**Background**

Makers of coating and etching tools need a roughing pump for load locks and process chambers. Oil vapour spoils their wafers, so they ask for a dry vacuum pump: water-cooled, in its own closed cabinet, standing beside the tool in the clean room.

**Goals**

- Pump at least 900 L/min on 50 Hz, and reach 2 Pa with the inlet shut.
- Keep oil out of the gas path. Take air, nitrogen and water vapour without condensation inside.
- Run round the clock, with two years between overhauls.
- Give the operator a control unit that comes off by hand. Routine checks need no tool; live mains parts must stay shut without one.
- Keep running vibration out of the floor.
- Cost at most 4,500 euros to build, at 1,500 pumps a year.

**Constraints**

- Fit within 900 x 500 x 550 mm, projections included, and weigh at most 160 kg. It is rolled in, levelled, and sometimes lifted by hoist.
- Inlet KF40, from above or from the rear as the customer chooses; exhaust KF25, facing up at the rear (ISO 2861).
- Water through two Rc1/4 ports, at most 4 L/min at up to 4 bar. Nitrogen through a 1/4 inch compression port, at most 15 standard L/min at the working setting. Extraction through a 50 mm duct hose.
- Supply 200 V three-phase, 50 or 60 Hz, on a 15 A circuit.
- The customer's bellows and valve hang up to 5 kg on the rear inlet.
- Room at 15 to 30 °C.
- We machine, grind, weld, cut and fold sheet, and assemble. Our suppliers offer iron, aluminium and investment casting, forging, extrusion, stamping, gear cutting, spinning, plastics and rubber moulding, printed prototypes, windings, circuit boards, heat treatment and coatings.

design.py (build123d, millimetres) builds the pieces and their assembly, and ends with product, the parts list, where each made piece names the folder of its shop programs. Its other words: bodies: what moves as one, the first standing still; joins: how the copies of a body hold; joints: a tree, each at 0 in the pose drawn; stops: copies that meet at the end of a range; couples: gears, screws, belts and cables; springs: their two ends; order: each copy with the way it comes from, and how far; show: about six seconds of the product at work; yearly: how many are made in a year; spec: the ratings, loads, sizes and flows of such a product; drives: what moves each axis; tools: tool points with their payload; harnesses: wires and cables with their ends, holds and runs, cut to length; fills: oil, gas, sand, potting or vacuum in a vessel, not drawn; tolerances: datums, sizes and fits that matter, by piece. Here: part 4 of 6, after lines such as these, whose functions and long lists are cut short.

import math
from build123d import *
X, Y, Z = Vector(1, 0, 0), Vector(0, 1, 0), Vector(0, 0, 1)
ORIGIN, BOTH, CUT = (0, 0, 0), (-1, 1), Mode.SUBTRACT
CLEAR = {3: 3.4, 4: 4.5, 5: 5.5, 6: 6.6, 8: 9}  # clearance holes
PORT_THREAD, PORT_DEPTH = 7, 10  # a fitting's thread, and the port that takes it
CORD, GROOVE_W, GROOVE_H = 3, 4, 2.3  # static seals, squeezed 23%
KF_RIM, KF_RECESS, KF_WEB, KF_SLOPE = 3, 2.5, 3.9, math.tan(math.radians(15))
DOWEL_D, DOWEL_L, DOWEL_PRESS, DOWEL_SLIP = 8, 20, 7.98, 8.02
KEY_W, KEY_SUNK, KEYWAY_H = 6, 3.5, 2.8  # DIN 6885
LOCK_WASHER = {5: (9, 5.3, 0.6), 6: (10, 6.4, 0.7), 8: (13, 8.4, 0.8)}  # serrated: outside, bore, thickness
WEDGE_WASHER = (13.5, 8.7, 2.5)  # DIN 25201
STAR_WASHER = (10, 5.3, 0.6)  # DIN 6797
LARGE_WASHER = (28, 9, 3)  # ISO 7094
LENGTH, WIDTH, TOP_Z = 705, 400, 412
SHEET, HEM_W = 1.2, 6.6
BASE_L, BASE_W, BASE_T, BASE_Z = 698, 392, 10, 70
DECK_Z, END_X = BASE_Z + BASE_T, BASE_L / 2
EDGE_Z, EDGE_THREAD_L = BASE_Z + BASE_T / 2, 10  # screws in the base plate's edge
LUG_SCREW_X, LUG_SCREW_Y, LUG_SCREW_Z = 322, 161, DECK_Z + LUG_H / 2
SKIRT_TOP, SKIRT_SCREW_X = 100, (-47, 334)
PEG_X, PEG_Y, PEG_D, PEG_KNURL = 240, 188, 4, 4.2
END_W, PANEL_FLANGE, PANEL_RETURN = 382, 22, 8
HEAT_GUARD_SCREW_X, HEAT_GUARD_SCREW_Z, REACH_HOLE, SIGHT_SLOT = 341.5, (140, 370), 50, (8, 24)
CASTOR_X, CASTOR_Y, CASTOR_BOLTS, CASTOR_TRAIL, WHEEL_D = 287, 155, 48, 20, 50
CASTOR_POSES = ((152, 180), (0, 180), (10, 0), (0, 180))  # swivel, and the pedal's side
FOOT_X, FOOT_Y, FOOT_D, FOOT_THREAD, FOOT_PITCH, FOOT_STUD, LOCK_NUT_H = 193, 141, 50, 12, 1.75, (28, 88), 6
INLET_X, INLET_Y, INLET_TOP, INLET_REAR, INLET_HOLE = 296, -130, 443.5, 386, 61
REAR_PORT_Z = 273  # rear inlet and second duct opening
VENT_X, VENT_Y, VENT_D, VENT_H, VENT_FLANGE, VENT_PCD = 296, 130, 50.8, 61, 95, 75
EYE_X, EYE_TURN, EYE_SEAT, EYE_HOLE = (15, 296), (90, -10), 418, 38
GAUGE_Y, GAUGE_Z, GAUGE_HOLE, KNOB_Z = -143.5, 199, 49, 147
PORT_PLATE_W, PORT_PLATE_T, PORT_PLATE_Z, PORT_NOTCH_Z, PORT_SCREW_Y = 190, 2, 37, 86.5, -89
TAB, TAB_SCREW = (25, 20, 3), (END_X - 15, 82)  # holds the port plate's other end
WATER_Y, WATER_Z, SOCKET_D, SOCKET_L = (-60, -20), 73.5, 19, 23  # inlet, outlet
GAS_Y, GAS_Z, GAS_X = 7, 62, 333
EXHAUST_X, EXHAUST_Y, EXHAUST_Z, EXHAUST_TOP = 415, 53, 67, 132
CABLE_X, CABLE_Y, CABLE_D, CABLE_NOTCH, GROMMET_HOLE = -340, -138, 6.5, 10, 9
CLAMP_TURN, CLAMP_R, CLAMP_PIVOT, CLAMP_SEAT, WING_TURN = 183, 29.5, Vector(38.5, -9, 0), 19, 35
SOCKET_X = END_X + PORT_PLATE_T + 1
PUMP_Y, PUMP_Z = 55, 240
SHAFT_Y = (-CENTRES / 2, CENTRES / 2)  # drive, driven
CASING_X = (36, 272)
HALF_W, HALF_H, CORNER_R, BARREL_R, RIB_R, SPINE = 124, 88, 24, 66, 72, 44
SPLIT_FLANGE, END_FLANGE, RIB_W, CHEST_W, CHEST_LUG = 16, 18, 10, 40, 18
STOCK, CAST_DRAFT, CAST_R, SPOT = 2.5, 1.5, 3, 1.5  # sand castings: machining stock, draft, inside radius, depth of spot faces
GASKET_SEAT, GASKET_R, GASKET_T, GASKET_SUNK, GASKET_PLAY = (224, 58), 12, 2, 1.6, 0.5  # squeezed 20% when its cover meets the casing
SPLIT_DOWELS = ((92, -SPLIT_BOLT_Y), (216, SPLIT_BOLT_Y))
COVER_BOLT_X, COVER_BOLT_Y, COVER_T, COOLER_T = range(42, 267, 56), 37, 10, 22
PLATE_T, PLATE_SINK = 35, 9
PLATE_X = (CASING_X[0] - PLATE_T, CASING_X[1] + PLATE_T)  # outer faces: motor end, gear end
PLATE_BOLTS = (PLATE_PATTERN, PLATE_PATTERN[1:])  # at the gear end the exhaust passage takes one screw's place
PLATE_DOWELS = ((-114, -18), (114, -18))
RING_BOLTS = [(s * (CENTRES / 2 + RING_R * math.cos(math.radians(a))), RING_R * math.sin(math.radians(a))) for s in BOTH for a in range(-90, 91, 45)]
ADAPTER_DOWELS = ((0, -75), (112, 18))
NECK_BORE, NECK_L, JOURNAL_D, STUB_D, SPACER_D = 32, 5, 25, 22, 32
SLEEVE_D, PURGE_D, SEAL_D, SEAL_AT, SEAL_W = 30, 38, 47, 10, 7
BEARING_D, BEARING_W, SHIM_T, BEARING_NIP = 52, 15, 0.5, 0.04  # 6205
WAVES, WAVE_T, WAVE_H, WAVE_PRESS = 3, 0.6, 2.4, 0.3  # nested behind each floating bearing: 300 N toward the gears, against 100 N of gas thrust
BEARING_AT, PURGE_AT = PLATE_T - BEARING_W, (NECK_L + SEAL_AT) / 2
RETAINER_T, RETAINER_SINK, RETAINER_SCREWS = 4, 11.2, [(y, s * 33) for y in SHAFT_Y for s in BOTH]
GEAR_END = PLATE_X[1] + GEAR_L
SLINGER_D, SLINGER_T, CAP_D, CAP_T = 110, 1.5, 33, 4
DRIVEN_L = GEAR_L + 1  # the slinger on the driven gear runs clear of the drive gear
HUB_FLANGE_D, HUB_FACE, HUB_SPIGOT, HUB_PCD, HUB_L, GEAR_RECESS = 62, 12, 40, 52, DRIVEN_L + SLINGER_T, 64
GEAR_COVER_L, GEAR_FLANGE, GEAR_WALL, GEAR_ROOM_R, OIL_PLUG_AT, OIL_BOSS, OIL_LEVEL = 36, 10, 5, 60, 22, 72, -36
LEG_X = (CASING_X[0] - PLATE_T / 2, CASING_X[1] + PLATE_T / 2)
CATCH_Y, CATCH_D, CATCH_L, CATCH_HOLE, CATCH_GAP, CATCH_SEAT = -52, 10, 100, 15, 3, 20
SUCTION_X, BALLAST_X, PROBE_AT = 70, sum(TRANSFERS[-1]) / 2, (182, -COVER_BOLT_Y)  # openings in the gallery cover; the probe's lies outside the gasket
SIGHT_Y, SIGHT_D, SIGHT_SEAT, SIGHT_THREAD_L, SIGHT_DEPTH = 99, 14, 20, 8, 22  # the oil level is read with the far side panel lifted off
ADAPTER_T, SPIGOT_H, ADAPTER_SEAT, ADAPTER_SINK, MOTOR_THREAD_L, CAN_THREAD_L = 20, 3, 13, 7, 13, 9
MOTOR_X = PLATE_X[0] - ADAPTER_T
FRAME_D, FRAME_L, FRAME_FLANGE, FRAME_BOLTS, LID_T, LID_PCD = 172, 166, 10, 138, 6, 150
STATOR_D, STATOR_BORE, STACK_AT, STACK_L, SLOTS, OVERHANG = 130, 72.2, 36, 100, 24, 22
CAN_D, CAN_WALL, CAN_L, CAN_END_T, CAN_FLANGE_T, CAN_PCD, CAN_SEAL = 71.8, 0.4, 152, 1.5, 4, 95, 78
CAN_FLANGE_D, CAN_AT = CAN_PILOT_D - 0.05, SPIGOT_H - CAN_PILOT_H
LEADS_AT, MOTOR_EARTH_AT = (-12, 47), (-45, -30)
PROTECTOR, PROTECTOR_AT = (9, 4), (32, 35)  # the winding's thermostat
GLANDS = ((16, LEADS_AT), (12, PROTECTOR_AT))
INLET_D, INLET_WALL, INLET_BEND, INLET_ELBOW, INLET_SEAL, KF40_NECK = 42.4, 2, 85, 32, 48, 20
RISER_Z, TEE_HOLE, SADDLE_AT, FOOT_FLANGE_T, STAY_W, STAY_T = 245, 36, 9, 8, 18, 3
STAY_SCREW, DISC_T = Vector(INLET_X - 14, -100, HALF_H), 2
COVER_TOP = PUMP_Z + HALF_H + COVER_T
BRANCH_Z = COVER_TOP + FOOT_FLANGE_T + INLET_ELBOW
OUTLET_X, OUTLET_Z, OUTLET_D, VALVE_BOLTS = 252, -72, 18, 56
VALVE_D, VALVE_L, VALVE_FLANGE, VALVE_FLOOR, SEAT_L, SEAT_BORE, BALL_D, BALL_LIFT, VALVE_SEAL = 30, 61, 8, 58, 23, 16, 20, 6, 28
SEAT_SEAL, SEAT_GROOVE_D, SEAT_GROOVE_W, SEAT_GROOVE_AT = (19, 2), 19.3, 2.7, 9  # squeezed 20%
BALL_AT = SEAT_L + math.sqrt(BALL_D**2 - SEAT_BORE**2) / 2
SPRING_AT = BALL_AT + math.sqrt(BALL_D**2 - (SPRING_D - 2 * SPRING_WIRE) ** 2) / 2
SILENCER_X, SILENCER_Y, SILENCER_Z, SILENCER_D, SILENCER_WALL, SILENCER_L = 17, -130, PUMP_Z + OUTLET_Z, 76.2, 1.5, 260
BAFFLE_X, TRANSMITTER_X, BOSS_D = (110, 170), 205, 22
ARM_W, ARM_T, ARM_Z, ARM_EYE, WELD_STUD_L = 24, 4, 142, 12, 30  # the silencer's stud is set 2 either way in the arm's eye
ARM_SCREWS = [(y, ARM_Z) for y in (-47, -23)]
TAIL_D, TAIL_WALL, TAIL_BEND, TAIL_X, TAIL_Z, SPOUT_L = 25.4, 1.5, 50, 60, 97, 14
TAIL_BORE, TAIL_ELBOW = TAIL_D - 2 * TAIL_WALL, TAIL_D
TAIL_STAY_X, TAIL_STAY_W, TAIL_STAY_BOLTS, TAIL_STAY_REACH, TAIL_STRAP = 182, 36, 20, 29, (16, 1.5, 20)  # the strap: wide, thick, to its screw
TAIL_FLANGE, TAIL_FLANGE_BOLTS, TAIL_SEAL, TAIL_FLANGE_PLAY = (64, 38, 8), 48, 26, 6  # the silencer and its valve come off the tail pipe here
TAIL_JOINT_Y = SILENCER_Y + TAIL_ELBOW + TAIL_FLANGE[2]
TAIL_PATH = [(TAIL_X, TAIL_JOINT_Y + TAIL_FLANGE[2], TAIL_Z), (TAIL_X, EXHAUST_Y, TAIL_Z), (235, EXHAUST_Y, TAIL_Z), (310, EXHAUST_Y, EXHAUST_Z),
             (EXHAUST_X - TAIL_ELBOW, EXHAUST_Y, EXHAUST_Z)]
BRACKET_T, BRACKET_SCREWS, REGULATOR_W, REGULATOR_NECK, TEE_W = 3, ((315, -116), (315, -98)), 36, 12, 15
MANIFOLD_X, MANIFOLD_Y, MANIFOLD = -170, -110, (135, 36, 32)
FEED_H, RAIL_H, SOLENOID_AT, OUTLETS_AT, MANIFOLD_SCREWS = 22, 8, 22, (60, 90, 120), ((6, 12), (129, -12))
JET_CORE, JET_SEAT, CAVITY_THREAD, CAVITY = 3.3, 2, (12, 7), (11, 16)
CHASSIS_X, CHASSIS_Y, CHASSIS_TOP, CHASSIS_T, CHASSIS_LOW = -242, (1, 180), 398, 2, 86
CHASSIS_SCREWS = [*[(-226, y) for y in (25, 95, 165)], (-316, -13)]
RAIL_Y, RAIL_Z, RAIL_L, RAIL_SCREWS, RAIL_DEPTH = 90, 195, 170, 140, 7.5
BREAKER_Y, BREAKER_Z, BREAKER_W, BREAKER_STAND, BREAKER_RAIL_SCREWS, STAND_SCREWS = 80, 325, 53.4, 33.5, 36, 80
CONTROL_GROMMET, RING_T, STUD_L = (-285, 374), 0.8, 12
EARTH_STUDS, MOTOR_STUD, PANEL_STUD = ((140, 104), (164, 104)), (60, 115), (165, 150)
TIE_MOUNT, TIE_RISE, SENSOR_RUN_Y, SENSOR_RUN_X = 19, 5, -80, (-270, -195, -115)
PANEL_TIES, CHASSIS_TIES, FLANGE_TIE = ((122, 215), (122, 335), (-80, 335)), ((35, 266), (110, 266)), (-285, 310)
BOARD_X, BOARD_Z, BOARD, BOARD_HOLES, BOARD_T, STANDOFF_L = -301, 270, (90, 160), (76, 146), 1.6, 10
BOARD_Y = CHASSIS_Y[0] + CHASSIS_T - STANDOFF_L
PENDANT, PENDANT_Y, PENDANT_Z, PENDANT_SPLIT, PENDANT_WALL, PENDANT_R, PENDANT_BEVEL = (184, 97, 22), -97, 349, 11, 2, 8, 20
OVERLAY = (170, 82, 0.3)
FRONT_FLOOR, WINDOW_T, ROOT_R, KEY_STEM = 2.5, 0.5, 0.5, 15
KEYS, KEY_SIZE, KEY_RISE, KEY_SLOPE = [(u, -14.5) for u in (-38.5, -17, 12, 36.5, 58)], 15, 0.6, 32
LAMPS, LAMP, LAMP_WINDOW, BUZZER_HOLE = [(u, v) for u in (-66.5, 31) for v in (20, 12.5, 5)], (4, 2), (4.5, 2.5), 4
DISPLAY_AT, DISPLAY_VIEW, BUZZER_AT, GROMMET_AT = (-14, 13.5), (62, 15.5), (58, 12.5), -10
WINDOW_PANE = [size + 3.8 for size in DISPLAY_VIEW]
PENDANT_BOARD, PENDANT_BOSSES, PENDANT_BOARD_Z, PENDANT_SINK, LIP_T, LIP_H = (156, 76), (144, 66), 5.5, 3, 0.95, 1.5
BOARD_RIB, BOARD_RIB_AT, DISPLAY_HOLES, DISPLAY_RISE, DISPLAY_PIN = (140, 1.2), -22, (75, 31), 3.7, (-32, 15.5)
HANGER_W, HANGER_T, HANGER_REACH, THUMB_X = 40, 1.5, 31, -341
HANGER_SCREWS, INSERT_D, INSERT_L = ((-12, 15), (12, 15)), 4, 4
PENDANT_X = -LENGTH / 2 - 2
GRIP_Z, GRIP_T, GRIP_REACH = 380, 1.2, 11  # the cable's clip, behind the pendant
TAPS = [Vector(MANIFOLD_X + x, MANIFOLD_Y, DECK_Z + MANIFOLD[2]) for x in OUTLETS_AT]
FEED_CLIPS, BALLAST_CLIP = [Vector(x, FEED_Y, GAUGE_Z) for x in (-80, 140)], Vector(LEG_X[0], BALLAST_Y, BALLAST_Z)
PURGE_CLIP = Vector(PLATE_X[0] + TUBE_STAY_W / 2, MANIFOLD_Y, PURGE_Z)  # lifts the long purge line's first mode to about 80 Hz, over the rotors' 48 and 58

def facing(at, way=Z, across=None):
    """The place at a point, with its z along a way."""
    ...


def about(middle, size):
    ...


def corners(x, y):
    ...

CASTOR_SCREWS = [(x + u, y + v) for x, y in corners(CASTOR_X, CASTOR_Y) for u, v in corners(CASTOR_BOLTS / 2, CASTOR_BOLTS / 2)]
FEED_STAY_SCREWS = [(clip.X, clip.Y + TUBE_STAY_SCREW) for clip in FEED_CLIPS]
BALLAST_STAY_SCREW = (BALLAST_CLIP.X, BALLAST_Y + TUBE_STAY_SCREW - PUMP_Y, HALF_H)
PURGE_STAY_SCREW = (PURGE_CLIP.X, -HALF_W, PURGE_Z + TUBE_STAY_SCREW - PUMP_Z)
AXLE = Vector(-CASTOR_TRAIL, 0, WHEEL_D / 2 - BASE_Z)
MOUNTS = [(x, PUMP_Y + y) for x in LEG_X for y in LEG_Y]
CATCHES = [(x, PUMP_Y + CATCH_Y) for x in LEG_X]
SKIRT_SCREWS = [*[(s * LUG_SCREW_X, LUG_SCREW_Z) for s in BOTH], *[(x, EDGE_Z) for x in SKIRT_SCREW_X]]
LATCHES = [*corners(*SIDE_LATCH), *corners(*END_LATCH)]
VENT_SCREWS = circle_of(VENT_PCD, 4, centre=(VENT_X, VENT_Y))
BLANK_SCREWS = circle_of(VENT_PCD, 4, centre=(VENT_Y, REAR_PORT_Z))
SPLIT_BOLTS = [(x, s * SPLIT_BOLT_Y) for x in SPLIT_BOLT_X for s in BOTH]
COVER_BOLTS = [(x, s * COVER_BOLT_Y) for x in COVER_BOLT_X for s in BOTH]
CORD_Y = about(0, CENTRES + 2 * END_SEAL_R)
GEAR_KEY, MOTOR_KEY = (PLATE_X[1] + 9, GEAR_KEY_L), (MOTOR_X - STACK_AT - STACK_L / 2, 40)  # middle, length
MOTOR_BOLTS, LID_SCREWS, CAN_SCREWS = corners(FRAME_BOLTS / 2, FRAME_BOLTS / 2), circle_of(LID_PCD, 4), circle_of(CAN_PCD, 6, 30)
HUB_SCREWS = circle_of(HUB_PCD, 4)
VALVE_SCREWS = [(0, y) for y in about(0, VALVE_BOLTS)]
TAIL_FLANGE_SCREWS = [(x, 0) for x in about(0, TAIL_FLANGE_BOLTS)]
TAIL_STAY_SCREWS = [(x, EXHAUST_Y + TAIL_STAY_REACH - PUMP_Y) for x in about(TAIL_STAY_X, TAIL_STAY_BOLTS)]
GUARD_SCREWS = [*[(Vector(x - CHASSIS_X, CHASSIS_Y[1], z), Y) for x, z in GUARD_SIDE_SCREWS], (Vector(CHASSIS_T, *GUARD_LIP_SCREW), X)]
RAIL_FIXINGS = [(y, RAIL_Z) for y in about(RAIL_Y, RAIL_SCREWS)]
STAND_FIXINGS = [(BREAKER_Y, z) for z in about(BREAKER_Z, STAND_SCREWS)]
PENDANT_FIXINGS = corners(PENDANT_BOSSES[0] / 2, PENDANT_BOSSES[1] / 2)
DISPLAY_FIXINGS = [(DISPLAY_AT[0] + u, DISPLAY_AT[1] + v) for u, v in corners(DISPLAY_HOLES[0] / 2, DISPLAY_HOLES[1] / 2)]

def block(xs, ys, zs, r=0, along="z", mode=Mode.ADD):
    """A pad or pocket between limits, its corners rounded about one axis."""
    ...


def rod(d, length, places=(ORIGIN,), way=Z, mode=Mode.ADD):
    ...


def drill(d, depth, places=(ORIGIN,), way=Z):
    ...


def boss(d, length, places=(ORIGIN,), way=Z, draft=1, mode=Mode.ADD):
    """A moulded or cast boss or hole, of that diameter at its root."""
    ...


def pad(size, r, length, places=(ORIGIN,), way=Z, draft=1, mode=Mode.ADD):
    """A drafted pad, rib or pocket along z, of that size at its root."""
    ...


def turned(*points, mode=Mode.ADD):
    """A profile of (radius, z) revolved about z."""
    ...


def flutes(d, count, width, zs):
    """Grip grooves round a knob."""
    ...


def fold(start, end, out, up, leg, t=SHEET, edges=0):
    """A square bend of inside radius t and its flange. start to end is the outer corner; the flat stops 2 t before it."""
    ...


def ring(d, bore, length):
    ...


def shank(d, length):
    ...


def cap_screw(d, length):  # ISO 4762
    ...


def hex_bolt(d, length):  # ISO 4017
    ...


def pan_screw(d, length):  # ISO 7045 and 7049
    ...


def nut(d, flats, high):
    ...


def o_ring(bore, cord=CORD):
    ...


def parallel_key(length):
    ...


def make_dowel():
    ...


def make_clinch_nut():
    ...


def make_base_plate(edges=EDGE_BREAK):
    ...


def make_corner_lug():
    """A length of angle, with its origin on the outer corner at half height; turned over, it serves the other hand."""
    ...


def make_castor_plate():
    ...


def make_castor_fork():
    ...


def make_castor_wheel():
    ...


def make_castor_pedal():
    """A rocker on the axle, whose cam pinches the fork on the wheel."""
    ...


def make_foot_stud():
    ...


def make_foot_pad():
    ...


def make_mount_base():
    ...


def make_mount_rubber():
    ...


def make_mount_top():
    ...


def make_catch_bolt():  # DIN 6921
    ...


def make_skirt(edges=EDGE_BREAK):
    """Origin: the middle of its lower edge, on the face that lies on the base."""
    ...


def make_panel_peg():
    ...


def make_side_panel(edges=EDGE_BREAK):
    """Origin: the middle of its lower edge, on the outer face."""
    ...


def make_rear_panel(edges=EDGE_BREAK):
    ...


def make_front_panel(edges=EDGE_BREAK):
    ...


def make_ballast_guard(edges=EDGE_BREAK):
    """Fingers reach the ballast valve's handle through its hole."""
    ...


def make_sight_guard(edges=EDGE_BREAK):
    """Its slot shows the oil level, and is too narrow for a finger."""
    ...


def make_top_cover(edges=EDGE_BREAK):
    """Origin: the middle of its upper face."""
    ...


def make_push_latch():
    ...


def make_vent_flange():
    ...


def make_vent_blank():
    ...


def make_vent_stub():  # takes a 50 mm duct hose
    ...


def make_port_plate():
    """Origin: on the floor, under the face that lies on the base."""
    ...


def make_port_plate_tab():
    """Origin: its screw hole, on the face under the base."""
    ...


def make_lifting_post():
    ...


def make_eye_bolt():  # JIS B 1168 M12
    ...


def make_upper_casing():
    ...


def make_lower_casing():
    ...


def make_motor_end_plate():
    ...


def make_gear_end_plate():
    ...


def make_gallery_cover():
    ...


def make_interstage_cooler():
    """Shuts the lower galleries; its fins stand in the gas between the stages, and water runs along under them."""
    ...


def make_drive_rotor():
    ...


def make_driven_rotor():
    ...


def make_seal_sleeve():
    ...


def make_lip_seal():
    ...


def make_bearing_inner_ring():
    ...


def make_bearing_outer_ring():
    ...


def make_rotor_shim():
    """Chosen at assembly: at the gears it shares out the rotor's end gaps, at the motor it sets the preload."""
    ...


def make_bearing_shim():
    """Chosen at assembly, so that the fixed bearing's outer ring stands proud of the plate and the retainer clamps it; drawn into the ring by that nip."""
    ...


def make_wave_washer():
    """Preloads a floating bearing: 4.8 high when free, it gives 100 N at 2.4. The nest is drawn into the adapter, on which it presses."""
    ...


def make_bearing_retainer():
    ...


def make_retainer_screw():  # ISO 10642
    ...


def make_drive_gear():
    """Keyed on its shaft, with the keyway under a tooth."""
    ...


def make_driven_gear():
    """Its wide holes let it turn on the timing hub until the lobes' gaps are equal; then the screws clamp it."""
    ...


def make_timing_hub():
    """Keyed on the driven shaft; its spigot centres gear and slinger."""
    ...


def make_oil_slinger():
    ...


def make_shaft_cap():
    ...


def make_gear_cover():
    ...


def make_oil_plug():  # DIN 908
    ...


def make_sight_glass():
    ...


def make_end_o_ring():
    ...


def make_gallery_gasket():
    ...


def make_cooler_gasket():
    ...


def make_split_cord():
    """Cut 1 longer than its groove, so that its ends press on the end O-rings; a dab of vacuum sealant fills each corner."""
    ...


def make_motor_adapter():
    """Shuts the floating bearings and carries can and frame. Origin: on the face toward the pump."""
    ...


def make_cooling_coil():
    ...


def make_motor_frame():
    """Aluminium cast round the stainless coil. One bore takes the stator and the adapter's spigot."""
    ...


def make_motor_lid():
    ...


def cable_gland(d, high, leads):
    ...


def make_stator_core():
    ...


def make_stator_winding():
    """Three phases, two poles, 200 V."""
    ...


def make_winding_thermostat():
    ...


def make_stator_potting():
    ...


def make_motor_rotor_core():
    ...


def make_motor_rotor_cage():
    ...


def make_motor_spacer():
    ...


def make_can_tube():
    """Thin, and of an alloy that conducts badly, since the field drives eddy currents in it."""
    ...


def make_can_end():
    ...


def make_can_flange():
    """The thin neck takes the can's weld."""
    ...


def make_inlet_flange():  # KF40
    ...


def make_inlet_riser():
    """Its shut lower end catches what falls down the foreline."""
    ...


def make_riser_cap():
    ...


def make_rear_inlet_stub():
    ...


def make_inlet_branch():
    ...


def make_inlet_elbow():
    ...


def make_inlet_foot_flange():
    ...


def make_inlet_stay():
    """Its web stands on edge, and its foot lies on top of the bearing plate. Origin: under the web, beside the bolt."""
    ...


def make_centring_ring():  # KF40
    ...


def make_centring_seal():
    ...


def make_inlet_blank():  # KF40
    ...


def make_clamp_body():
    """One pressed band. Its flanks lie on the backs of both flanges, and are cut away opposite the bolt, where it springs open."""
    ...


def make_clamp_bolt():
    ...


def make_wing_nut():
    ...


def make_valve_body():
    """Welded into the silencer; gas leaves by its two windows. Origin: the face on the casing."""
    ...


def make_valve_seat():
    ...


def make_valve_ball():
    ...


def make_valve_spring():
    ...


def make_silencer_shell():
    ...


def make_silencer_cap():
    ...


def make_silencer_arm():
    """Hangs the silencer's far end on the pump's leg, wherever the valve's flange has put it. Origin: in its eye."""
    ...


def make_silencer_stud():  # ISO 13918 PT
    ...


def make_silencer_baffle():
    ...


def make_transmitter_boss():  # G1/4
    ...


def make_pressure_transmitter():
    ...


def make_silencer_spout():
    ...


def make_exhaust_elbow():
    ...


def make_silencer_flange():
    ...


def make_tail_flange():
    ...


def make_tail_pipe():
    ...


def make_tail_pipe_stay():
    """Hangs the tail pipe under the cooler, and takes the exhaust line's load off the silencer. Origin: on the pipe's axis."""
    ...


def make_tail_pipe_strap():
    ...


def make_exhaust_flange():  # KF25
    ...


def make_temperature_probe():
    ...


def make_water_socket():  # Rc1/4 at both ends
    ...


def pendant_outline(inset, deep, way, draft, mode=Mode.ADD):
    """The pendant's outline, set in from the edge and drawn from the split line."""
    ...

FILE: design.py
def pendant_shell(face, slope, floor):
    """A tray whose sides slope from the split line to its face, with half the grommet's seat."""
    end, way, deep = -PENDANT[0] / 2, Z * math.copysign(1, face - PENDANT_SPLIT), abs(face - PENDANT_SPLIT)
    with BuildPart() as shell:
        pendant_outline(0, deep, way, slope)
        fillet(shell.edges().group_by(Axis(ORIGIN, way))[-1], 2)
        pendant_outline(PENDANT_WALL, deep - floor, way, slope, CUT)
        fillet(shell.edges(Select.LAST).group_by(Axis(ORIGIN, way))[-1], 0.8)
        if face > PENDANT_SPLIT:  # an upright wall for the grommet
            pad((4.8, 17), 0.5, 8.2, [(end + 2.4, GROMMET_AT, PENDANT_SPLIT)])
            pad((6, 13), 0.5, 6.5, [(end + PENDANT_WALL + 3, GROMMET_AT, PENDANT_SPLIT)], mode=CUT)
        drill(GROMMET_HOLE, 2 * PENDANT_WALL, [(end, GROMMET_AT, PENDANT_SPLIT)], X)
    return shell.part


def pendant_lip(play=0):
    """Stands on the inner half of the front's rim and, with play, in a rebate of the back's. It stops beside the grommet."""
    with BuildPart() as lip:
        pendant_outline(PENDANT_WALL - LIP_T - play, LIP_H + play, -Z, 0)
        pendant_outline(PENDANT_WALL + play, LIP_H + play, -Z, 0, CUT)
        block((-PENDANT[0], 0), about(GROMMET_AT, 20 - 4 * play), (0, PENDANT_SPLIT), mode=CUT)
    return lip.part


def roots(shell, z):
    """Where bosses and ribs meet a shell's floor."""
    floor = shell.faces().filter_by(Plane.XY).filter_by_position(Axis.Z, *about(z, 0.1)).sort_by(SortBy.AREA)[-1]
    return floor.inner_wires().edges()


def make_pendant_back():
    floor, rise = PENDANT_WALL, PENDANT_BOARD_Z - PENDANT_WALL
    with BuildPart() as back:
        add(pendant_shell(0, 1, floor))
        add(pendant_lip(0.1), mode=CUT)
        boss(9.4, rise, [(u, v, floor) for u, v in PENDANT_FIXINGS])
        boss(8, 3, [(u, v, floor) for u, v in HANGER_SCREWS])
        pad(BOARD_RIB, 0.4, rise, [(0, BOARD_RIB_AT, floor)])  # bears the board under the keys
        fillet(roots(back, floor), ROOT_R)
        boss(6.2, PENDANT_SINK, PENDANT_FIXINGS, mode=CUT)
        drill(CLEAR[3], PENDANT_BOARD_Z, PENDANT_FIXINGS)
        drill(INSERT_D, floor + 3, HANGER_SCREWS)
    return back.part


def display_opening(zs, margin=0):
    block(about(DISPLAY_AT[0], DISPLAY_VIEW[0] + margin), about(DISPLAY_AT[1], DISPLAY_VIEW[1] + margin), zs, 1, mode=CUT)


def pendant_openings(zs):
    display_opening(zs)
    for u, v in LAMPS:
        block(about(u, LAMP_WINDOW[0]), about(v, LAMP_WINDOW[1]), zs, 0.75, mode=CUT)
    drill(BUZZER_HOLE, zs[1] - zs[0], [(*BUZZER_AT, zs[0])])


def make_pendant_front():
    face, board = PENDANT[2], PENDANT_BOARD_Z + BOARD_T
    inside = face - FRONT_FLOOR
    with BuildPart() as front:
        add(pendant_shell(face, PENDANT_BEVEL, FRONT_FLOOR))
        add(pendant_lip())
        boss(6.3, inside - board, [(u, v, inside) for u, v in PENDANT_FIXINGS], -Z)
        fillet(roots(front, inside), ROOT_R)
        boss(2.4, inside - board - 1, [(u, v, board) for u, v in PENDANT_FIXINGS], draft=0.5, mode=CUT)
        block(about(0, OVERLAY[0] + 0.4), about(0, OVERLAY[1] + 0.4), (face - OVERLAY[2], face), 2, mode=CUT)
        display_opening((face - OVERLAY[2] - WINDOW_T, face), 4)  # the window's seat
        pendant_openings((inside, face))
        drill(11, FRONT_FLOOR, [(u, v, face) for u, v in KEYS], -Z)  # the key switches' stems
    return front.part


def embossed_keys(z, mode=Mode.ADD):
    """The keys as they rise from the overlay's underside (0) or from its face."""
    side = KEY_SIZE - 2 * (OVERLAY[2] - z) * math.tan(math.radians(KEY_SLOPE / 2))
    pad((side, side), 2, KEY_RISE, [(u, v, z) for u, v in KEYS], draft=90 - KEY_SLOPE, mode=mode)


def make_pendant_overlay():
    with BuildPart() as overlay:
        block(about(0, OVERLAY[0]), about(0, OVERLAY[1]), (0, OVERLAY[2]), 2)
        pendant_openings((0, OVERLAY[2]))
        embossed_keys(OVERLAY[2])
        embossed_keys(0, CUT)
    return overlay.part


def make_display_window():
    with BuildPart() as window:
        block(about(0, WINDOW_PANE[0]), about(0, WINDOW_PANE[1]), (0, WINDOW_T), 1)
    return window.part


def make_pendant_board():
    with BuildPart() as board:
        block(about(0, PENDANT_BOARD[0]), about(0, PENDANT_BOARD[1]), (0, BOARD_T))
        drill(3.2, BOARD_T, PENDANT_FIXINGS)
        drill(2.5, BOARD_T, DISPLAY_FIXINGS)
    return board.part


def make_display():
    with BuildPart() as display:
        block((DISPLAY_PIN[0] - 1.3, DISPLAY_PIN[0] + 39.4), about(DISPLAY_PIN[1], 2.6), (0, DISPLAY_RISE))  # pin header
        block((-40, 40), (-18, 18), (DISPLAY_RISE, DISPLAY_RISE + BOARD_T))
        block(about(0, 71.3), about(0, 24.3), (DISPLAY_RISE, DISPLAY_RISE + 8.6))
        drill(2.5, 6, corners(DISPLAY_HOLES[0] / 2, DISPLAY_HOLES[1] / 2))
    return display.part


def make_display_spacer():
    barb = [(2.2, 0), (1.2, 0), (1.2, BOARD_T), (1.55, BOARD_T), (0.8, BOARD_T + 1.5), (0, BOARD_T + 1.5)]
    with BuildPart() as spacer:
        turned(*[(r, -z) for r, z in reversed(barb)], *[(r, DISPLAY_RISE + z) for r, z in barb])
    return spacer.part

def make_lamp():
    with BuildPart() as lamp:
        block(about(0, LAMP[0]), about(0, LAMP[1]), (0, PENDANT[2] - PENDANT_BOARD_Z - BOARD_T - 0.2))
    return lamp.part


def make_key_switch():
    with BuildPart() as switch:
        block((-3, 3), (-3, 3), (0, 3.6))
        rod(3.5, KEY_STEM)
    return switch.part


def make_buzzer():
    with BuildPart() as buzzer:
        rod(12, 9.5)
        drill(2, 1, [(0, 0, 9.5)], -Z)
    return buzzer.part


def make_cable_grommet():
    r, seat, wall = CABLE_D / 2, GROMMET_HOLE / 2, PENDANT_WALL + 0.15
    with BuildPart() as grommet:
        turned((r, 3), (5, 3), (6, 1.5), (6, 0), (seat, 0), (seat, -wall), (6, -wall), (6, -wall - 2), (r, -wall - 2))
    return grommet.part


def make_cable_clip():
    """Origin: the cable's axis; its two tabs lie toward -x."""
    r = CABLE_D / 2 + GRIP_T
    with BuildPart() as clip:
        Cylinder(r, 10)
        block((-r, 2 * GRIP_T - r), (0, GRIP_REACH + 5), (-5, 5))
        Hole(CABLE_D / 2)
        drill(CLEAR[4], 2 * GRIP_T, [(-r, GRIP_REACH, 0)], X)
    return clip.part


def make_pendant_hanger():
    """Origin: the middle of its outer corner."""
    t, top = HANGER_T, TOP_Z + HANGER_T
    with BuildPart() as hanger:
        block((2 * t, HANGER_REACH), about(0, HANGER_W), (-t, 0))
        fold((0, -HANGER_W / 2, 0), (0, HANGER_W / 2, 0), -X, -Z, 62, t)
        drill(CLEAR[4], t, [(THUMB_X - PENDANT_X, 0)], -Z)
        drill(CLEAR[3], t, [(0, u, PENDANT_Z + v - top) for u, v in HANGER_SCREWS], X)
    return hanger.part


def make_hanger_insert():
    with BuildPart() as insert:
        rod(INSERT_D, INSERT_L, way=-Z)
        drill(3, INSERT_L, way=-Z)
    return insert.part


def make_pendant_bumper():
    with BuildPart() as bumper:
        turned((0, 0), (5, 0), (4.2, -4), (0, -4))
    return bumper.part


def make_thumb_screw():
    with BuildPart() as screw:
        turned((0, 0), (4.5, 0), (4.5, 2.5), (6.5, 2.5), (6.5, 10), (5.7, 11), (0, 11))
        flutes(13, 24, 0.8, (2.5, 11))
        shank(4, 8)
    return screw.part


# ======== Places
def each(piece, places):
    return [place * piece for place in places]


def locked(d, seats):
    """The places on top of the lock washers that lie on these seats."""
    return [seat * Pos(0, 0, LOCK_WASHER[d][2]) for seat in seats]


def on_pump(x, y=0, z=0, way=Z, across=None):
    return facing((x, PUMP_Y + y, PUMP_Z + z), way, across)


def on_shaft(shaft, x, way=X):
    return on_pump(x, SHAFT_Y[shaft], 0, way, Y)


def shaft_ends(depth):
    """Outward from the casing's ends: motor end first, and at each end the drive shaft first."""
    return [on_shaft(shaft, x + side * depth, X * side) for x, side in zip(CASING_X, BOTH) for shaft in (0, 1)]


def on_motor(z, x=0, y=0):
    return on_pump(MOTOR_X, SHAFT_Y[0], 0, -X, -Y) * Pos(x, y, z)


def on_front(x, y, z):
    return facing((x, y, z), -X, -Y)


def on_pendant(z, u=0, v=0):
    return on_front(PENDANT_X, PENDANT_Y, PENDANT_Z) * Pos(u, v, z)


def on_gauge(z):
    return facing((GAS_X + TEE_W / 2 + z, GAUGE_Y, GAUGE_Z), X, Y)


def on_valve(z):
    return on_pump(OUTLET_X, -HALF_W - z, OUTLET_Z, -Y, X)


PUMP = Pos(0, PUMP_Y, PUMP_Z)
SUNK = GROOVE_H - CORD / 2  # an O-ring's middle, under the face of its groove
GASKET_Z = HALF_H - GASKET_SUNK / 2
OUTER_X = END_X + SHEET
SIDES = [Rot(0, 0, turn) for turn in (0, 180)]
CASTORS = [Pos(x, y, BASE_Z) for x, y in corners(CASTOR_X, CASTOR_Y)]
FORKS = [place * Rot(0, 0, swivel) for place, (swivel, _) in zip(CASTORS, CASTOR_POSES)]
WHEELS = [fork * facing(AXLE, Y) for fork in FORKS]
PEDALS = [fork * Pos(AXLE) * Rot(0, 0, side) for fork, (_, side) in zip(FORKS, CASTOR_POSES)]
FEET = [Pos(x, y) for x, y in corners(FOOT_X, FOOT_Y)]
LUGS = [turn * Pos(0, 0, LUG_SCREW_Z) * Rot(over, 0, 0) * Pos(END_X, BASE_W / 2) for turn in SIDES for over in (0, 180)]
CLAMP = Pos(INLET_X, INLET_Y, INLET_TOP + KF_WEB / 2) * Rot(0, 0, CLAMP_TURN)
WING = CLAMP * facing((CLAMP_PIVOT.X, CLAMP_SEAT, 0), Y, Z) * Rot(0, 0, -WING_TURN)
REGULATOR = facing((END_X - BRACKET_T, GAUGE_Y, KNOB_Z), X, Y)
BULKHEAD = facing((END_X, GAS_Y, GAS_Z), X, Z)
FEED = facing((MANIFOLD_X, MANIFOLD_Y, DECK_Z + FEED_H), -X, Z)
CONTROL = facing((BOARD_X, BOARD_Y, BOARD_Z), -Y, X)
RAIL_X = CHASSIS_X - RAIL_DEPTH
BREAKER = on_front(RAIL_X - BREAKER_STAND, BREAKER_Y, BREAKER_Z)
GROMMET = on_pendant(PENDANT_SPLIT, -PENDANT[0] / 2, GROMMET_AT) * Rot(0, -90, 0)
STUDS = [*[on_front(CHASSIS_X + CHASSIS_T, *at) for at in EARTH_STUDS], facing((CHASSIS_X, *MOTOR_STUD), X), facing((-OUTER_X, *PANEL_STUD), X)]
EARTH_FACES = [stud * Pos(0, 0, t) for stud, t in zip(STUDS, (*[CHASSIS_T] * 3, SHEET + STAR_WASHER[2]))]
TIES = [*[facing((x, SENSOR_RUN_Y, DECK_Z), Z, X) for x in SENSOR_RUN_X],
        facing((FLANGE_TIE[0], CHASSIS_Y[0] + CHASSIS_T, FLANGE_TIE[1]), Y, Z), *[on_front(CHASSIS_X, *at) for at in CHASSIS_TIES],
        *[facing((-END_X, *at), X, along) for at, along in zip(PANEL_TIES, (Z, Z, Y))]]
EARTH_SEATS = [face * Pos(0, 0, RING_T) for face in (*EARTH_FACES, on_motor(FRAME_L + LID_T, *MOTOR_EARTH_AT))]
CAPS = [on_motor(STACK_AT + STACK_L), on_shaft(1, PLATE_X[0], -X), on_shaft(0, GEAR_END), on_shaft(1, GEAR_END)]
CAP_SEATS = [cap * Pos(0, 0, CAP_T) for cap in CAPS]
HUB_SEATS = [on_shaft(1, PLATE_X[1] + HUB_L) * Pos(*at) for at in HUB_SCREWS]
CASTOR_SEATS = [facing((x, y, BASE_Z - 2), -Z) for x, y in CASTOR_SCREWS]
MOUNT_SEATS = [facing((x, y, BASE_Z), -Z, X) for x, y in MOUNTS]
MOTOR_SEATS = [on_motor(FRAME_FLANGE, *at) for at in MOTOR_BOLTS]
VALVE_SEATS = [on_valve(VALVE_FLANGE) * Pos(*at) for at in VALVE_SCREWS]
CHASSIS_SEATS = [Pos(x, y, DECK_Z + CHASSIS_T) for x, y in CHASSIS_SCREWS]
CHASSIS_NUTS = [*[facing((CHASSIS_X + CHASSIS_T, y, z), X) for y, z in (*RAIL_FIXINGS, *STAND_FIXINGS)],
                *[facing(at + X * CHASSIS_X - out * CHASSIS_T, -out) for at, out in GUARD_SCREWS]]
STAND_NUTS = [facing((CHASSIS_X - BREAKER_STAND + CHASSIS_T, y, BREAKER_Z), X) for y in about(BREAKER_Y, BREAKER_RAIL_SCREWS)]
TAIL_JOINT = facing((TAIL_X, TAIL_JOINT_Y, TAIL_Z), -Y, X)
TAIL_SEATS = [TAIL_JOINT * Pos(*at, TAIL_FLANGE[2]) for at in TAIL_FLANGE_SCREWS]
ARM_SEATS = [facing((PLATE_X[0] - ARM_T, y, z), -X) for y, z in ARM_SCREWS]
EYE_SEATS = [facing((PLATE_X[0], SILENCER_Y, ARM_Z), X), facing((PLATE_X[0] - ARM_T, SILENCER_Y, ARM_Z), -X)]
STAY_SEATS = [on_pump(*(STAY_SCREW + Z * STAY_T)), *[on_pump(x, y, -HALF_H - COOLER_T - STAY_T, -Z) for x, y in TAIL_STAY_SCREWS]]
TAIL_STAY = Pos(TAIL_STAY_X, EXHAUST_Y, TAIL_Z)
STRAP_SEAT = TAIL_STAY * facing((0, TAIL_D / 2 + STAY_T, TAIL_STRAP[2]), Y, X)
GAS_CLIPS = [*[Pos(at) for at in FEED_CLIPS], Pos(BALLAST_CLIP), facing(PURGE_CLIP, -Y, X)]
TUBE_STAY_FEET = [*[Pos(x, y, DECK_Z) for x, y in FEED_STAY_SCREWS], on_pump(*BALLAST_STAY_SCREW), on_pump(*PURGE_STAY_SCREW, -Y)]
JET_SEATS = [Pos(port - Z * (PORT_DEPTH + JET_SEAT)) for port in TAPS]
BOSS_TOP = SILENCER_Z + SILENCER_D / 2 + 10

if __name__ == "__main__":
    assembly = Compound(children=[
        Pos(0, 0, BASE_Z) * make_base_plate(),  # Base plate-1
        *each(make_corner_lug(), LUGS),  # Corner lug
        *each(make_castor_plate(), CASTORS),  # Castor plate
        *each(make_castor_fork(), FORKS),  # Castor fork
        *each(make_castor_wheel(), WHEELS),  # Castor wheel
        *each(make_castor_pedal(), PEDALS),  # Castor pedal
        *each(ring(*LOCK_WASHER[6]), CASTOR_SEATS),  # Castor lock washer
        *each(hex_bolt(6, 12), locked(6, CASTOR_SEATS)),  # Castor bolt
        *each(make_foot_stud(), FEET),  # Foot stud
        *each(make_foot_pad(), FEET),  # Foot pad
        *each(nut(FOOT_THREAD, 18, LOCK_NUT_H), [foot * Pos(0, 0, BASE_Z - LOCK_NUT_H) for foot in FEET]),  # Foot lock nut
        *each(make_mount_base(), [Pos(x, y, DECK_Z) for x, y in MOUNTS]),  # Mount base
        *each(make_mount_rubber(), [Pos(x, y, DECK_Z) for x, y in MOUNTS]),  # Mount rubber
        *each(make_mount_top(), [Pos(x, y, DECK_Z) for x, y in MOUNTS]),  # Mount top
        *each(ring(*WEDGE_WASHER), MOUNT_SEATS),  # Mount lock washer
        *each(hex_bolt(8, 20), [seat * Pos(0, 0, WEDGE_WASHER[2]) for seat in MOUNT_SEATS]),  # Mount bolt
        *each(make_catch_bolt(), [facing((x, y, BASE_Z - CATCH_GAP), -Z) for x, y in CATCHES]),  # Catch bolt
        *each(nut(CATCH_D, 16, 8.4), [on_pump(x, CATCH_Y, STOCK - HALF_H, -Z) for x in LEG_X]),  # Catch lock nut

        *each(make_skirt(), [side * Pos(0, -BASE_W / 2, BASE_Z) for side in SIDES]),  # Skirt
        *each(make_panel_peg(), [side * Pos(s * PEG_X, -PEG_Y, SKIRT_TOP - SHEET) for side in SIDES for s in BOTH]),  # Panel peg
        *each(pan_screw(4, 8), [side * facing((x, -BASE_W / 2 - SHEET, z), -Y) for side in SIDES for x, z in SKIRT_SCREWS]),  # Skirt screw
        *each(make_side_panel(), [side * Pos(0, -WIDTH / 2, SKIRT_TOP) for side in SIDES]),  # Side panel
        Pos(0, -END_W / 2, 0) * make_ballast_guard(),  # Ballast guard-1
        SIDES[1] * Pos(0, -END_W / 2, 0) * make_sight_guard(),  # Sight guard-1
        *each(pan_screw(4, 6), [facing((s * HEAT_GUARD_SCREW_X, way * (END_W / 2 + SHEET), z), Y * way) for way in BOTH for s in BOTH for z in HEAT_GUARD_SCREW_Z]),  # Guard screw
        *each(make_clinch_nut(), [facing((s * HEAT_GUARD_SCREW_X, way * (END_W / 2 - SHEET), z), Y * -way) for s in BOTH for way in BOTH for z in HEAT_GUARD_SCREW_Z]),  # Guard nut
        Pos(END_X, 0, 0) * make_rear_panel(),  # Rear panel-1
        Pos(-END_X, 0, 0) * make_front_panel(),  # Front panel-1
        *each(pan_screw(4, 8), [side * facing((OUTER_X, s * LUG_SCREW_Y, LUG_SCREW_Z), X) for side in SIDES for s in BOTH]),  # Panel screw
        Pos(0, 0, TOP_Z) * make_top_cover(),  # Top cover-1
        *each(make_push_latch(), [Pos(x, y, TOP_Z) for x, y in LATCHES]),  # Push latch
        Pos(VENT_X, VENT_Y, TOP_Z) * make_vent_flange(),  # Vent flange-1
        Pos(VENT_X, VENT_Y, TOP_Z) * make_vent_stub(),  # Vent stub-1
        facing((OUTER_X, VENT_Y, REAR_PORT_Z), X, Y) * make_vent_blank(),  # Vent blank-1
        *each(pan_screw(4, 5), [Pos(x, y, TOP_Z + SHEET) for x, y in VENT_SCREWS] + [facing((OUTER_X + SHEET, y, z), X) for y, z in BLANK_SCREWS]),  # Vent screw
        *each(make_clinch_nut(), [facing((x, y, TOP_Z - SHEET), -Z) for x, y in (*VENT_SCREWS, (THUMB_X, PENDANT_Y))]),  # Clinch nut
        *each(make_clinch_nut(), [facing((END_X, y, z), -X) for y, z in BLANK_SCREWS]),  # Clinch nut
        Pos(END_X, 0, 0) * make_port_plate(),  # Port plate-1
        Pos(*TAB_SCREW, BASE_Z) * make_port_plate_tab(),  # Port plate tab-1
        *each(pan_screw(4, 8), [facing((END_X + PORT_PLATE_T, PORT_SCREW_Y, EDGE_Z), X), facing((*TAB_SCREW, BASE_Z - TAB[2]), -Z)]),  # Port plate screw
        *each(make_lifting_post(), [on_pump(x, 0, HALF_H) for x in EYE_X]),  # Lifting post
        *each(make_eye_bolt(), [Pos(x, PUMP_Y, EYE_SEAT) * Rot(0, 0, turn) for x, turn in zip(EYE_X, EYE_TURN)]),  # Eye bolt

        PUMP * make_lower_casing(),  # Lower casing-1
        PUMP * make_upper_casing(),  # Upper casing-1
        *each(make_split_cord(), [on_pump(CASING_X[0], y, -SUNK, X) for y in CORD_Y]),  # Split cord
        *each(make_dowel(), [on_pump(x, y, -DOWEL_L / 2) for x, y in SPLIT_DOWELS]),  # Casing dowel
        *each(cap_screw(8, 30), [on_pump(x, y, SPLIT_FLANGE) for x, y in SPLIT_BOLTS]),  # Casing screw
        PUMP * make_motor_end_plate(),  # Motor end plate-1
        PUMP * make_gear_end_plate(),  # Gear end plate-1
        *each(make_dowel(), [on_pump(x - DOWEL_L / 2, y, z, X) for x in CASING_X for y, z in PLATE_DOWELS]),  # Plate dowel
        *each(cap_screw(8, 40), [on_pump(x - s * PLATE_SINK, y, z, X * s) for x, s, bolts in zip(PLATE_X, BOTH, PLATE_BOLTS) for y, z in bolts]),  # Plate screw
        *each(make_end_o_ring(), [on_pump(x + s * SUNK, 0, 0, X, Y) for xs in (CASING_X, PLATE_X) for x, s in zip(xs, BOTH)]),  # End O-ring
        PUMP * Pos(0, 0, HALF_H) * make_gallery_cover(),  # Gallery cover-1
        PUMP * Pos(0, 0, -HALF_H) * make_interstage_cooler(),  # Interstage cooler-1
        PUMP * Pos(0, 0, GASKET_Z - GASKET_T / 2) * make_gallery_gasket(),  # Gallery gasket-1
        PUMP * Pos(0, 0, -GASKET_Z - GASKET_T / 2) * make_cooler_gasket(),  # Cooler gasket-1
        *each(cap_screw(6, 20), [on_pump(x, y, HALF_H + COVER_T) for x, y in COVER_BOLTS[4:]]),  # Gallery screw
        *each(cap_screw(6, 30), [on_pump(x, y, HALF_H + COVER_T + FOOT_FLANGE_T) for x, y in COVER_BOLTS[:4]]),  # Inlet screw
        *each(cap_screw(6, 35), [on_pump(x, y, -HALF_H - COOLER_T, -Z) for x, y in COVER_BOLTS]),  # Cooler screw
        on_pump(*PROBE_AT, HALF_H + COVER_T) * make_temperature_probe(),  # Temperature probe-1
        on_shaft(0, 0) * make_drive_rotor(),  # Drive rotor-1
        on_shaft(1, 0) * make_driven_rotor(),  # Driven rotor-1
        *each(make_seal_sleeve(), shaft_ends(NECK_L)),  # Seal sleeve
        *each(make_lip_seal(), shaft_ends(SEAL_AT)),  # Lip seal
        *each(make_rotor_shim(), shaft_ends(BEARING_AT - SHIM_T)),  # Rotor shim
        *each(make_bearing_inner_ring(), shaft_ends(BEARING_AT)[2:]),  # Bearing inner ring
        *each(make_bearing_outer_ring(), shaft_ends(BEARING_AT)[2:]),  # Bearing outer ring
        *each(make_bearing_inner_ring(), shaft_ends(BEARING_AT)[:2]),  # Greased bearing inner ring
        *each(make_bearing_outer_ring(), shaft_ends(BEARING_AT)[:2]),  # Greased bearing outer ring
        *each(make_wave_washer(), [place for i in range(WAVES) for place in shaft_ends(PLATE_T + i * WAVE_T)[:2]]),  # Wave washer
        *each(make_bearing_shim(), shaft_ends(BEARING_AT - SHIM_T)[2:]),  # Bearing shim
        PUMP * Pos(PLATE_X[1], 0, 0) * make_bearing_retainer(),  # Bearing retainer-1
        *each(make_retainer_screw(), [on_pump(PLATE_X[1] + RETAINER_T, y, z, X) for y, z in RETAINER_SCREWS]),  # Retainer screw
        on_shaft(0, PLATE_X[1]) * make_drive_gear(),  # Drive gear-1
        on_shaft(1, PLATE_X[1]) * make_timing_hub(),  # Timing hub-1
        on_shaft(1, PLATE_X[1]) * make_driven_gear(),  # Driven gear-1
        *each(parallel_key(GEAR_KEY[1]), [on_pump(GEAR_KEY[0], y, STUB_D / 2 - KEY_SUNK, Z, X) for y in SHAFT_Y]),  # Gear key
        on_shaft(1, PLATE_X[1] + DRIVEN_L) * make_oil_slinger(),  # Oil slinger-1
        *each(ring(*LOCK_WASHER[5]), HUB_SEATS),  # Timing lock washer
        *each(cap_screw(5, 16), locked(5, HUB_SEATS)),  # Timing screw
        *each(make_shaft_cap(), CAPS),  # Shaft cap
        *each(ring(*LOCK_WASHER[8]), CAP_SEATS),  # Shaft lock washer
        *each(hex_bolt(8, 20), locked(8, CAP_SEATS)),  # Shaft bolt
        PUMP * Pos(PLATE_X[1], 0, 0) * make_gear_cover(),  # Gear cover-1
        *each(cap_screw(6, 20), [on_pump(PLATE_X[1] + GEAR_FLANGE, y, z, X) for y, z in RING_BOLTS]),  # Gear cover screw
        *each(make_oil_plug(), [on_pump(PLATE_X[1] + OIL_PLUG_AT, 0, s * OIL_BOSS, Z * s) for s in BOTH]),  # Oil plug
        on_pump(PLATE_X[1] + OIL_PLUG_AT, SIGHT_Y, OIL_LEVEL, Y, Z) * make_sight_glass(),  # Sight glass-1

        PUMP * Pos(PLATE_X[0], 0, 0) * make_motor_adapter(),  # Motor adapter-1
        *each(make_dowel(), [on_pump(PLATE_X[0] - DOWEL_L / 2, y, z, X) for y, z in ADAPTER_DOWELS]),  # Adapter dowel
        *each(cap_screw(6, 25), [on_pump(MOTOR_X + ADAPTER_SINK, y, z, -X) for y, z in RING_BOLTS]),  # Adapter screw
        on_motor(-ADAPTER_T) * make_motor_spacer(),  # Motor spacer-1
        on_pump(MOTOR_KEY[0], SHAFT_Y[0], STUB_D / 2 - KEY_SUNK, Z, X) * parallel_key(MOTOR_KEY[1]),  # Motor key-1
        on_motor(STACK_AT) * make_motor_rotor_core(),  # Motor rotor core-1
        on_motor(STACK_AT) * make_motor_rotor_cage(),  # Motor rotor cage-1
        on_motor(CAN_AT - SUNK) * o_ring(CAN_SEAL),  # Can O-ring-1
        on_motor(CAN_AT) * make_can_flange(),  # Can flange-1
        on_motor(CAN_AT) * make_can_tube(),  # Can tube-1
        on_motor(CAN_AT + CAN_L - CAN_END_T) * make_can_end(),  # Can end-1
        *each(cap_screw(4, 10), [on_motor(CAN_AT + CAN_FLANGE_T, *at) for at in CAN_SCREWS]),  # Can screw
        on_motor(0) * make_motor_frame(),  # Motor frame-1
        on_motor(0) * make_cooling_coil(),  # Cooling coil-1
        on_motor(STACK_AT) * make_stator_core(),  # Stator core-1
        on_motor(STACK_AT) * make_stator_winding(),  # Stator winding-1
        on_motor(STACK_AT + STACK_L + OVERHANG - PROTECTOR[1], *PROTECTOR_AT) * make_winding_thermostat(),  # Winding thermostat-1
        on_motor(STACK_AT) * make_stator_potting(),  # Stator potting-1
        *each(ring(*LOCK_WASHER[8]), MOTOR_SEATS),  # Motor lock washer
        *each(hex_bolt(8, 20), locked(8, MOTOR_SEATS)),  # Motor bolt
        on_motor(FRAME_L) * make_motor_lid(),  # Motor lid-1
        *each(cap_screw(5, 16), [on_motor(FRAME_L + LID_T, *at) for at in LID_SCREWS]),  # Motor lid screw
        on_motor(FRAME_L + LID_T, *LEADS_AT) * cable_gland(GLANDS[0][0], 25, 5),  # Motor gland-1
        on_motor(FRAME_L + LID_T, *PROTECTOR_AT) * cable_gland(GLANDS[1][0], 22, 3.2),  # Thermostat gland-1

        Pos(INLET_X, INLET_Y, RISER_Z) * make_inlet_riser(),  # Inlet riser-1
        facing((INLET_X, INLET_Y, RISER_Z), -Z) * make_riser_cap(),  # Riser cap-1
        Pos(INLET_X, INLET_Y, REAR_PORT_Z) * make_rear_inlet_stub(),  # Rear inlet stub-1
        *each(make_inlet_flange(), [Pos(INLET_X, INLET_Y, INLET_TOP), facing((INLET_REAR, INLET_Y, REAR_PORT_Z), X)]),  # Inlet flange
        Pos(INLET_X, INLET_Y, BRANCH_Z) * make_inlet_branch(),  # Inlet branch-1
        facing((SUCTION_X, PUMP_Y, BRANCH_Z), -Z, -Y) * make_inlet_elbow(),  # Inlet elbow-1
        Pos(SUCTION_X, PUMP_Y, COVER_TOP) * make_inlet_foot_flange(),  # Inlet foot flange-1
        Pos(SUCTION_X, PUMP_Y, COVER_TOP + SUNK) * o_ring(INLET_SEAL),  # Inlet O-ring-1
        PUMP * Pos(INLET_X, STAY_SCREW.Y, HALF_H) * make_inlet_stay(),  # Inlet stay-1
        *each(ring(*LOCK_WASHER[6]), STAY_SEATS),  # Stay lock washer
        *each(hex_bolt(6, 12), locked(6, STAY_SEATS)),  # Stay bolt
        CLAMP * make_centring_ring(),  # Centring ring-1
        CLAMP * make_centring_seal(),  # Centring seal-1
        CLAMP * Pos(0, 0, KF_WEB / 2) * make_inlet_blank(),  # Inlet blank-1
        CLAMP * make_clamp_body(),  # Clamp body-1
        CLAMP * Pos(CLAMP_PIVOT) * make_clamp_bolt(),  # Clamp bolt-1
        WING * make_wing_nut(),  # Wing nut-1

        on_valve(0) * make_valve_body(),  # Valve body-1

        on_valve(0) * make_valve_seat(),  # Valve seat-1
        on_valve(SEAT_GROOVE_AT) * o_ring(*SEAT_SEAL),  # Seat O-ring-1
        on_valve(BALL_AT) * make_valve_ball(),  # Valve ball-1
        on_valve(SPRING_AT) * make_valve_spring(),  # Valve spring-1
        on_valve(SUNK) * o_ring(VALVE_SEAL),  # Valve O-ring-1
        *each(ring(*LOCK_WASHER[6]), VALVE_SEATS),  # Valve lock washer
        *each(hex_bolt(6, 16), locked(6, VALVE_SEATS)),  # Valve bolt
        Pos(SILENCER_X, SILENCER_Y, SILENCER_Z) * make_silencer_shell(),  # Silencer shell-1
        *each(make_silencer_cap(), [facing((x, SILENCER_Y, SILENCER_Z), X) for x in (SILENCER_X + SILENCER_L, SILENCER_X - DISC_T)]),  # Silencer cap
        facing((SILENCER_X - DISC_T, SILENCER_Y, ARM_Z), -X) * make_silencer_stud(),  # Silencer stud-1
        facing((PLATE_X[0] - ARM_T, SILENCER_Y, ARM_Z), X, Y) * make_silencer_arm(),  # Silencer arm-1
        *each(ring(*LARGE_WASHER), EYE_SEATS),  # Silencer washer
        *each(nut(8, 13, 6.8), [seat * Pos(0, 0, LARGE_WASHER[2]) for seat in EYE_SEATS]),  # Silencer nut
        *each(ring(*LOCK_WASHER[6]), ARM_SEATS),  # Silencer lock washer
        *each(hex_bolt(6, 16), locked(6, ARM_SEATS)),  # Silencer bolt
        *each(make_silencer_baffle(), [facing((x, SILENCER_Y, SILENCER_Z), X) for x in BAFFLE_X]),  # Silencer baffle
        facing((TRANSMITTER_X, SILENCER_Y, BOSS_TOP), -Z) * make_transmitter_boss(),  # Transmitter boss-1
        Pos(TRANSMITTER_X, SILENCER_Y, BOSS_TOP) * make_pressure_transmitter(),  # Pressure transmitter-1
        Pos(TAIL_X, SILENCER_Y, TAIL_Z + TAIL_ELBOW) * make_silencer_spout(),  # Silencer spout-1
        *each(make_exhaust_elbow(), [facing((TAIL_X, SILENCER_Y, TAIL_Z), Z, Y), facing((EXHAUST_X, EXHAUST_Y, EXHAUST_Z), Z, -X)]),  # Exhaust elbow
        TAIL_JOINT * make_silencer_flange(),  # Silencer flange-1
        TAIL_JOINT * Pos(0, 0, SUNK) * o_ring(TAIL_SEAL),  # Tail O-ring-1
        TAIL_JOINT * Rot(180, 0, 0) * make_tail_flange(),  # Tail flange-1
        *each(ring(*LOCK_WASHER[6]), TAIL_SEATS),  # Tail lock washer
        *each(hex_bolt(6, 16), locked(6, TAIL_SEATS)),  # Tail bolt
        Pos(TAIL_PATH[0]) * make_tail_pipe(),  # Tail pipe-1
        TAIL_STAY * make_tail_pipe_stay(),  # Tail pipe stay-1
        TAIL_STAY * make_tail_pipe_strap(),  # Tail pipe strap-1
        TAIL_STAY * facing((0, TAIL_D / 2 - TAIL_STRAP[1], TAIL_STRAP[2]), -Y) * hex_bolt(5, 12),  # Strap bolt-1
        STRAP_SEAT * ring(*LOCK_WASHER[5]),  # Strap lock washer-1
        *each(nut(5, 8, 4.7), locked(5, [STRAP_SEAT])),  # Strap nut
        Pos(EXHAUST_X, EXHAUST_Y, EXHAUST_TOP) * make_exhaust_flange(),  # Exhaust flange-1

        *each(make_water_socket(), [facing((SOCKET_X, y, WATER_Z), -X) for y in WATER_Y]),  # Water socket
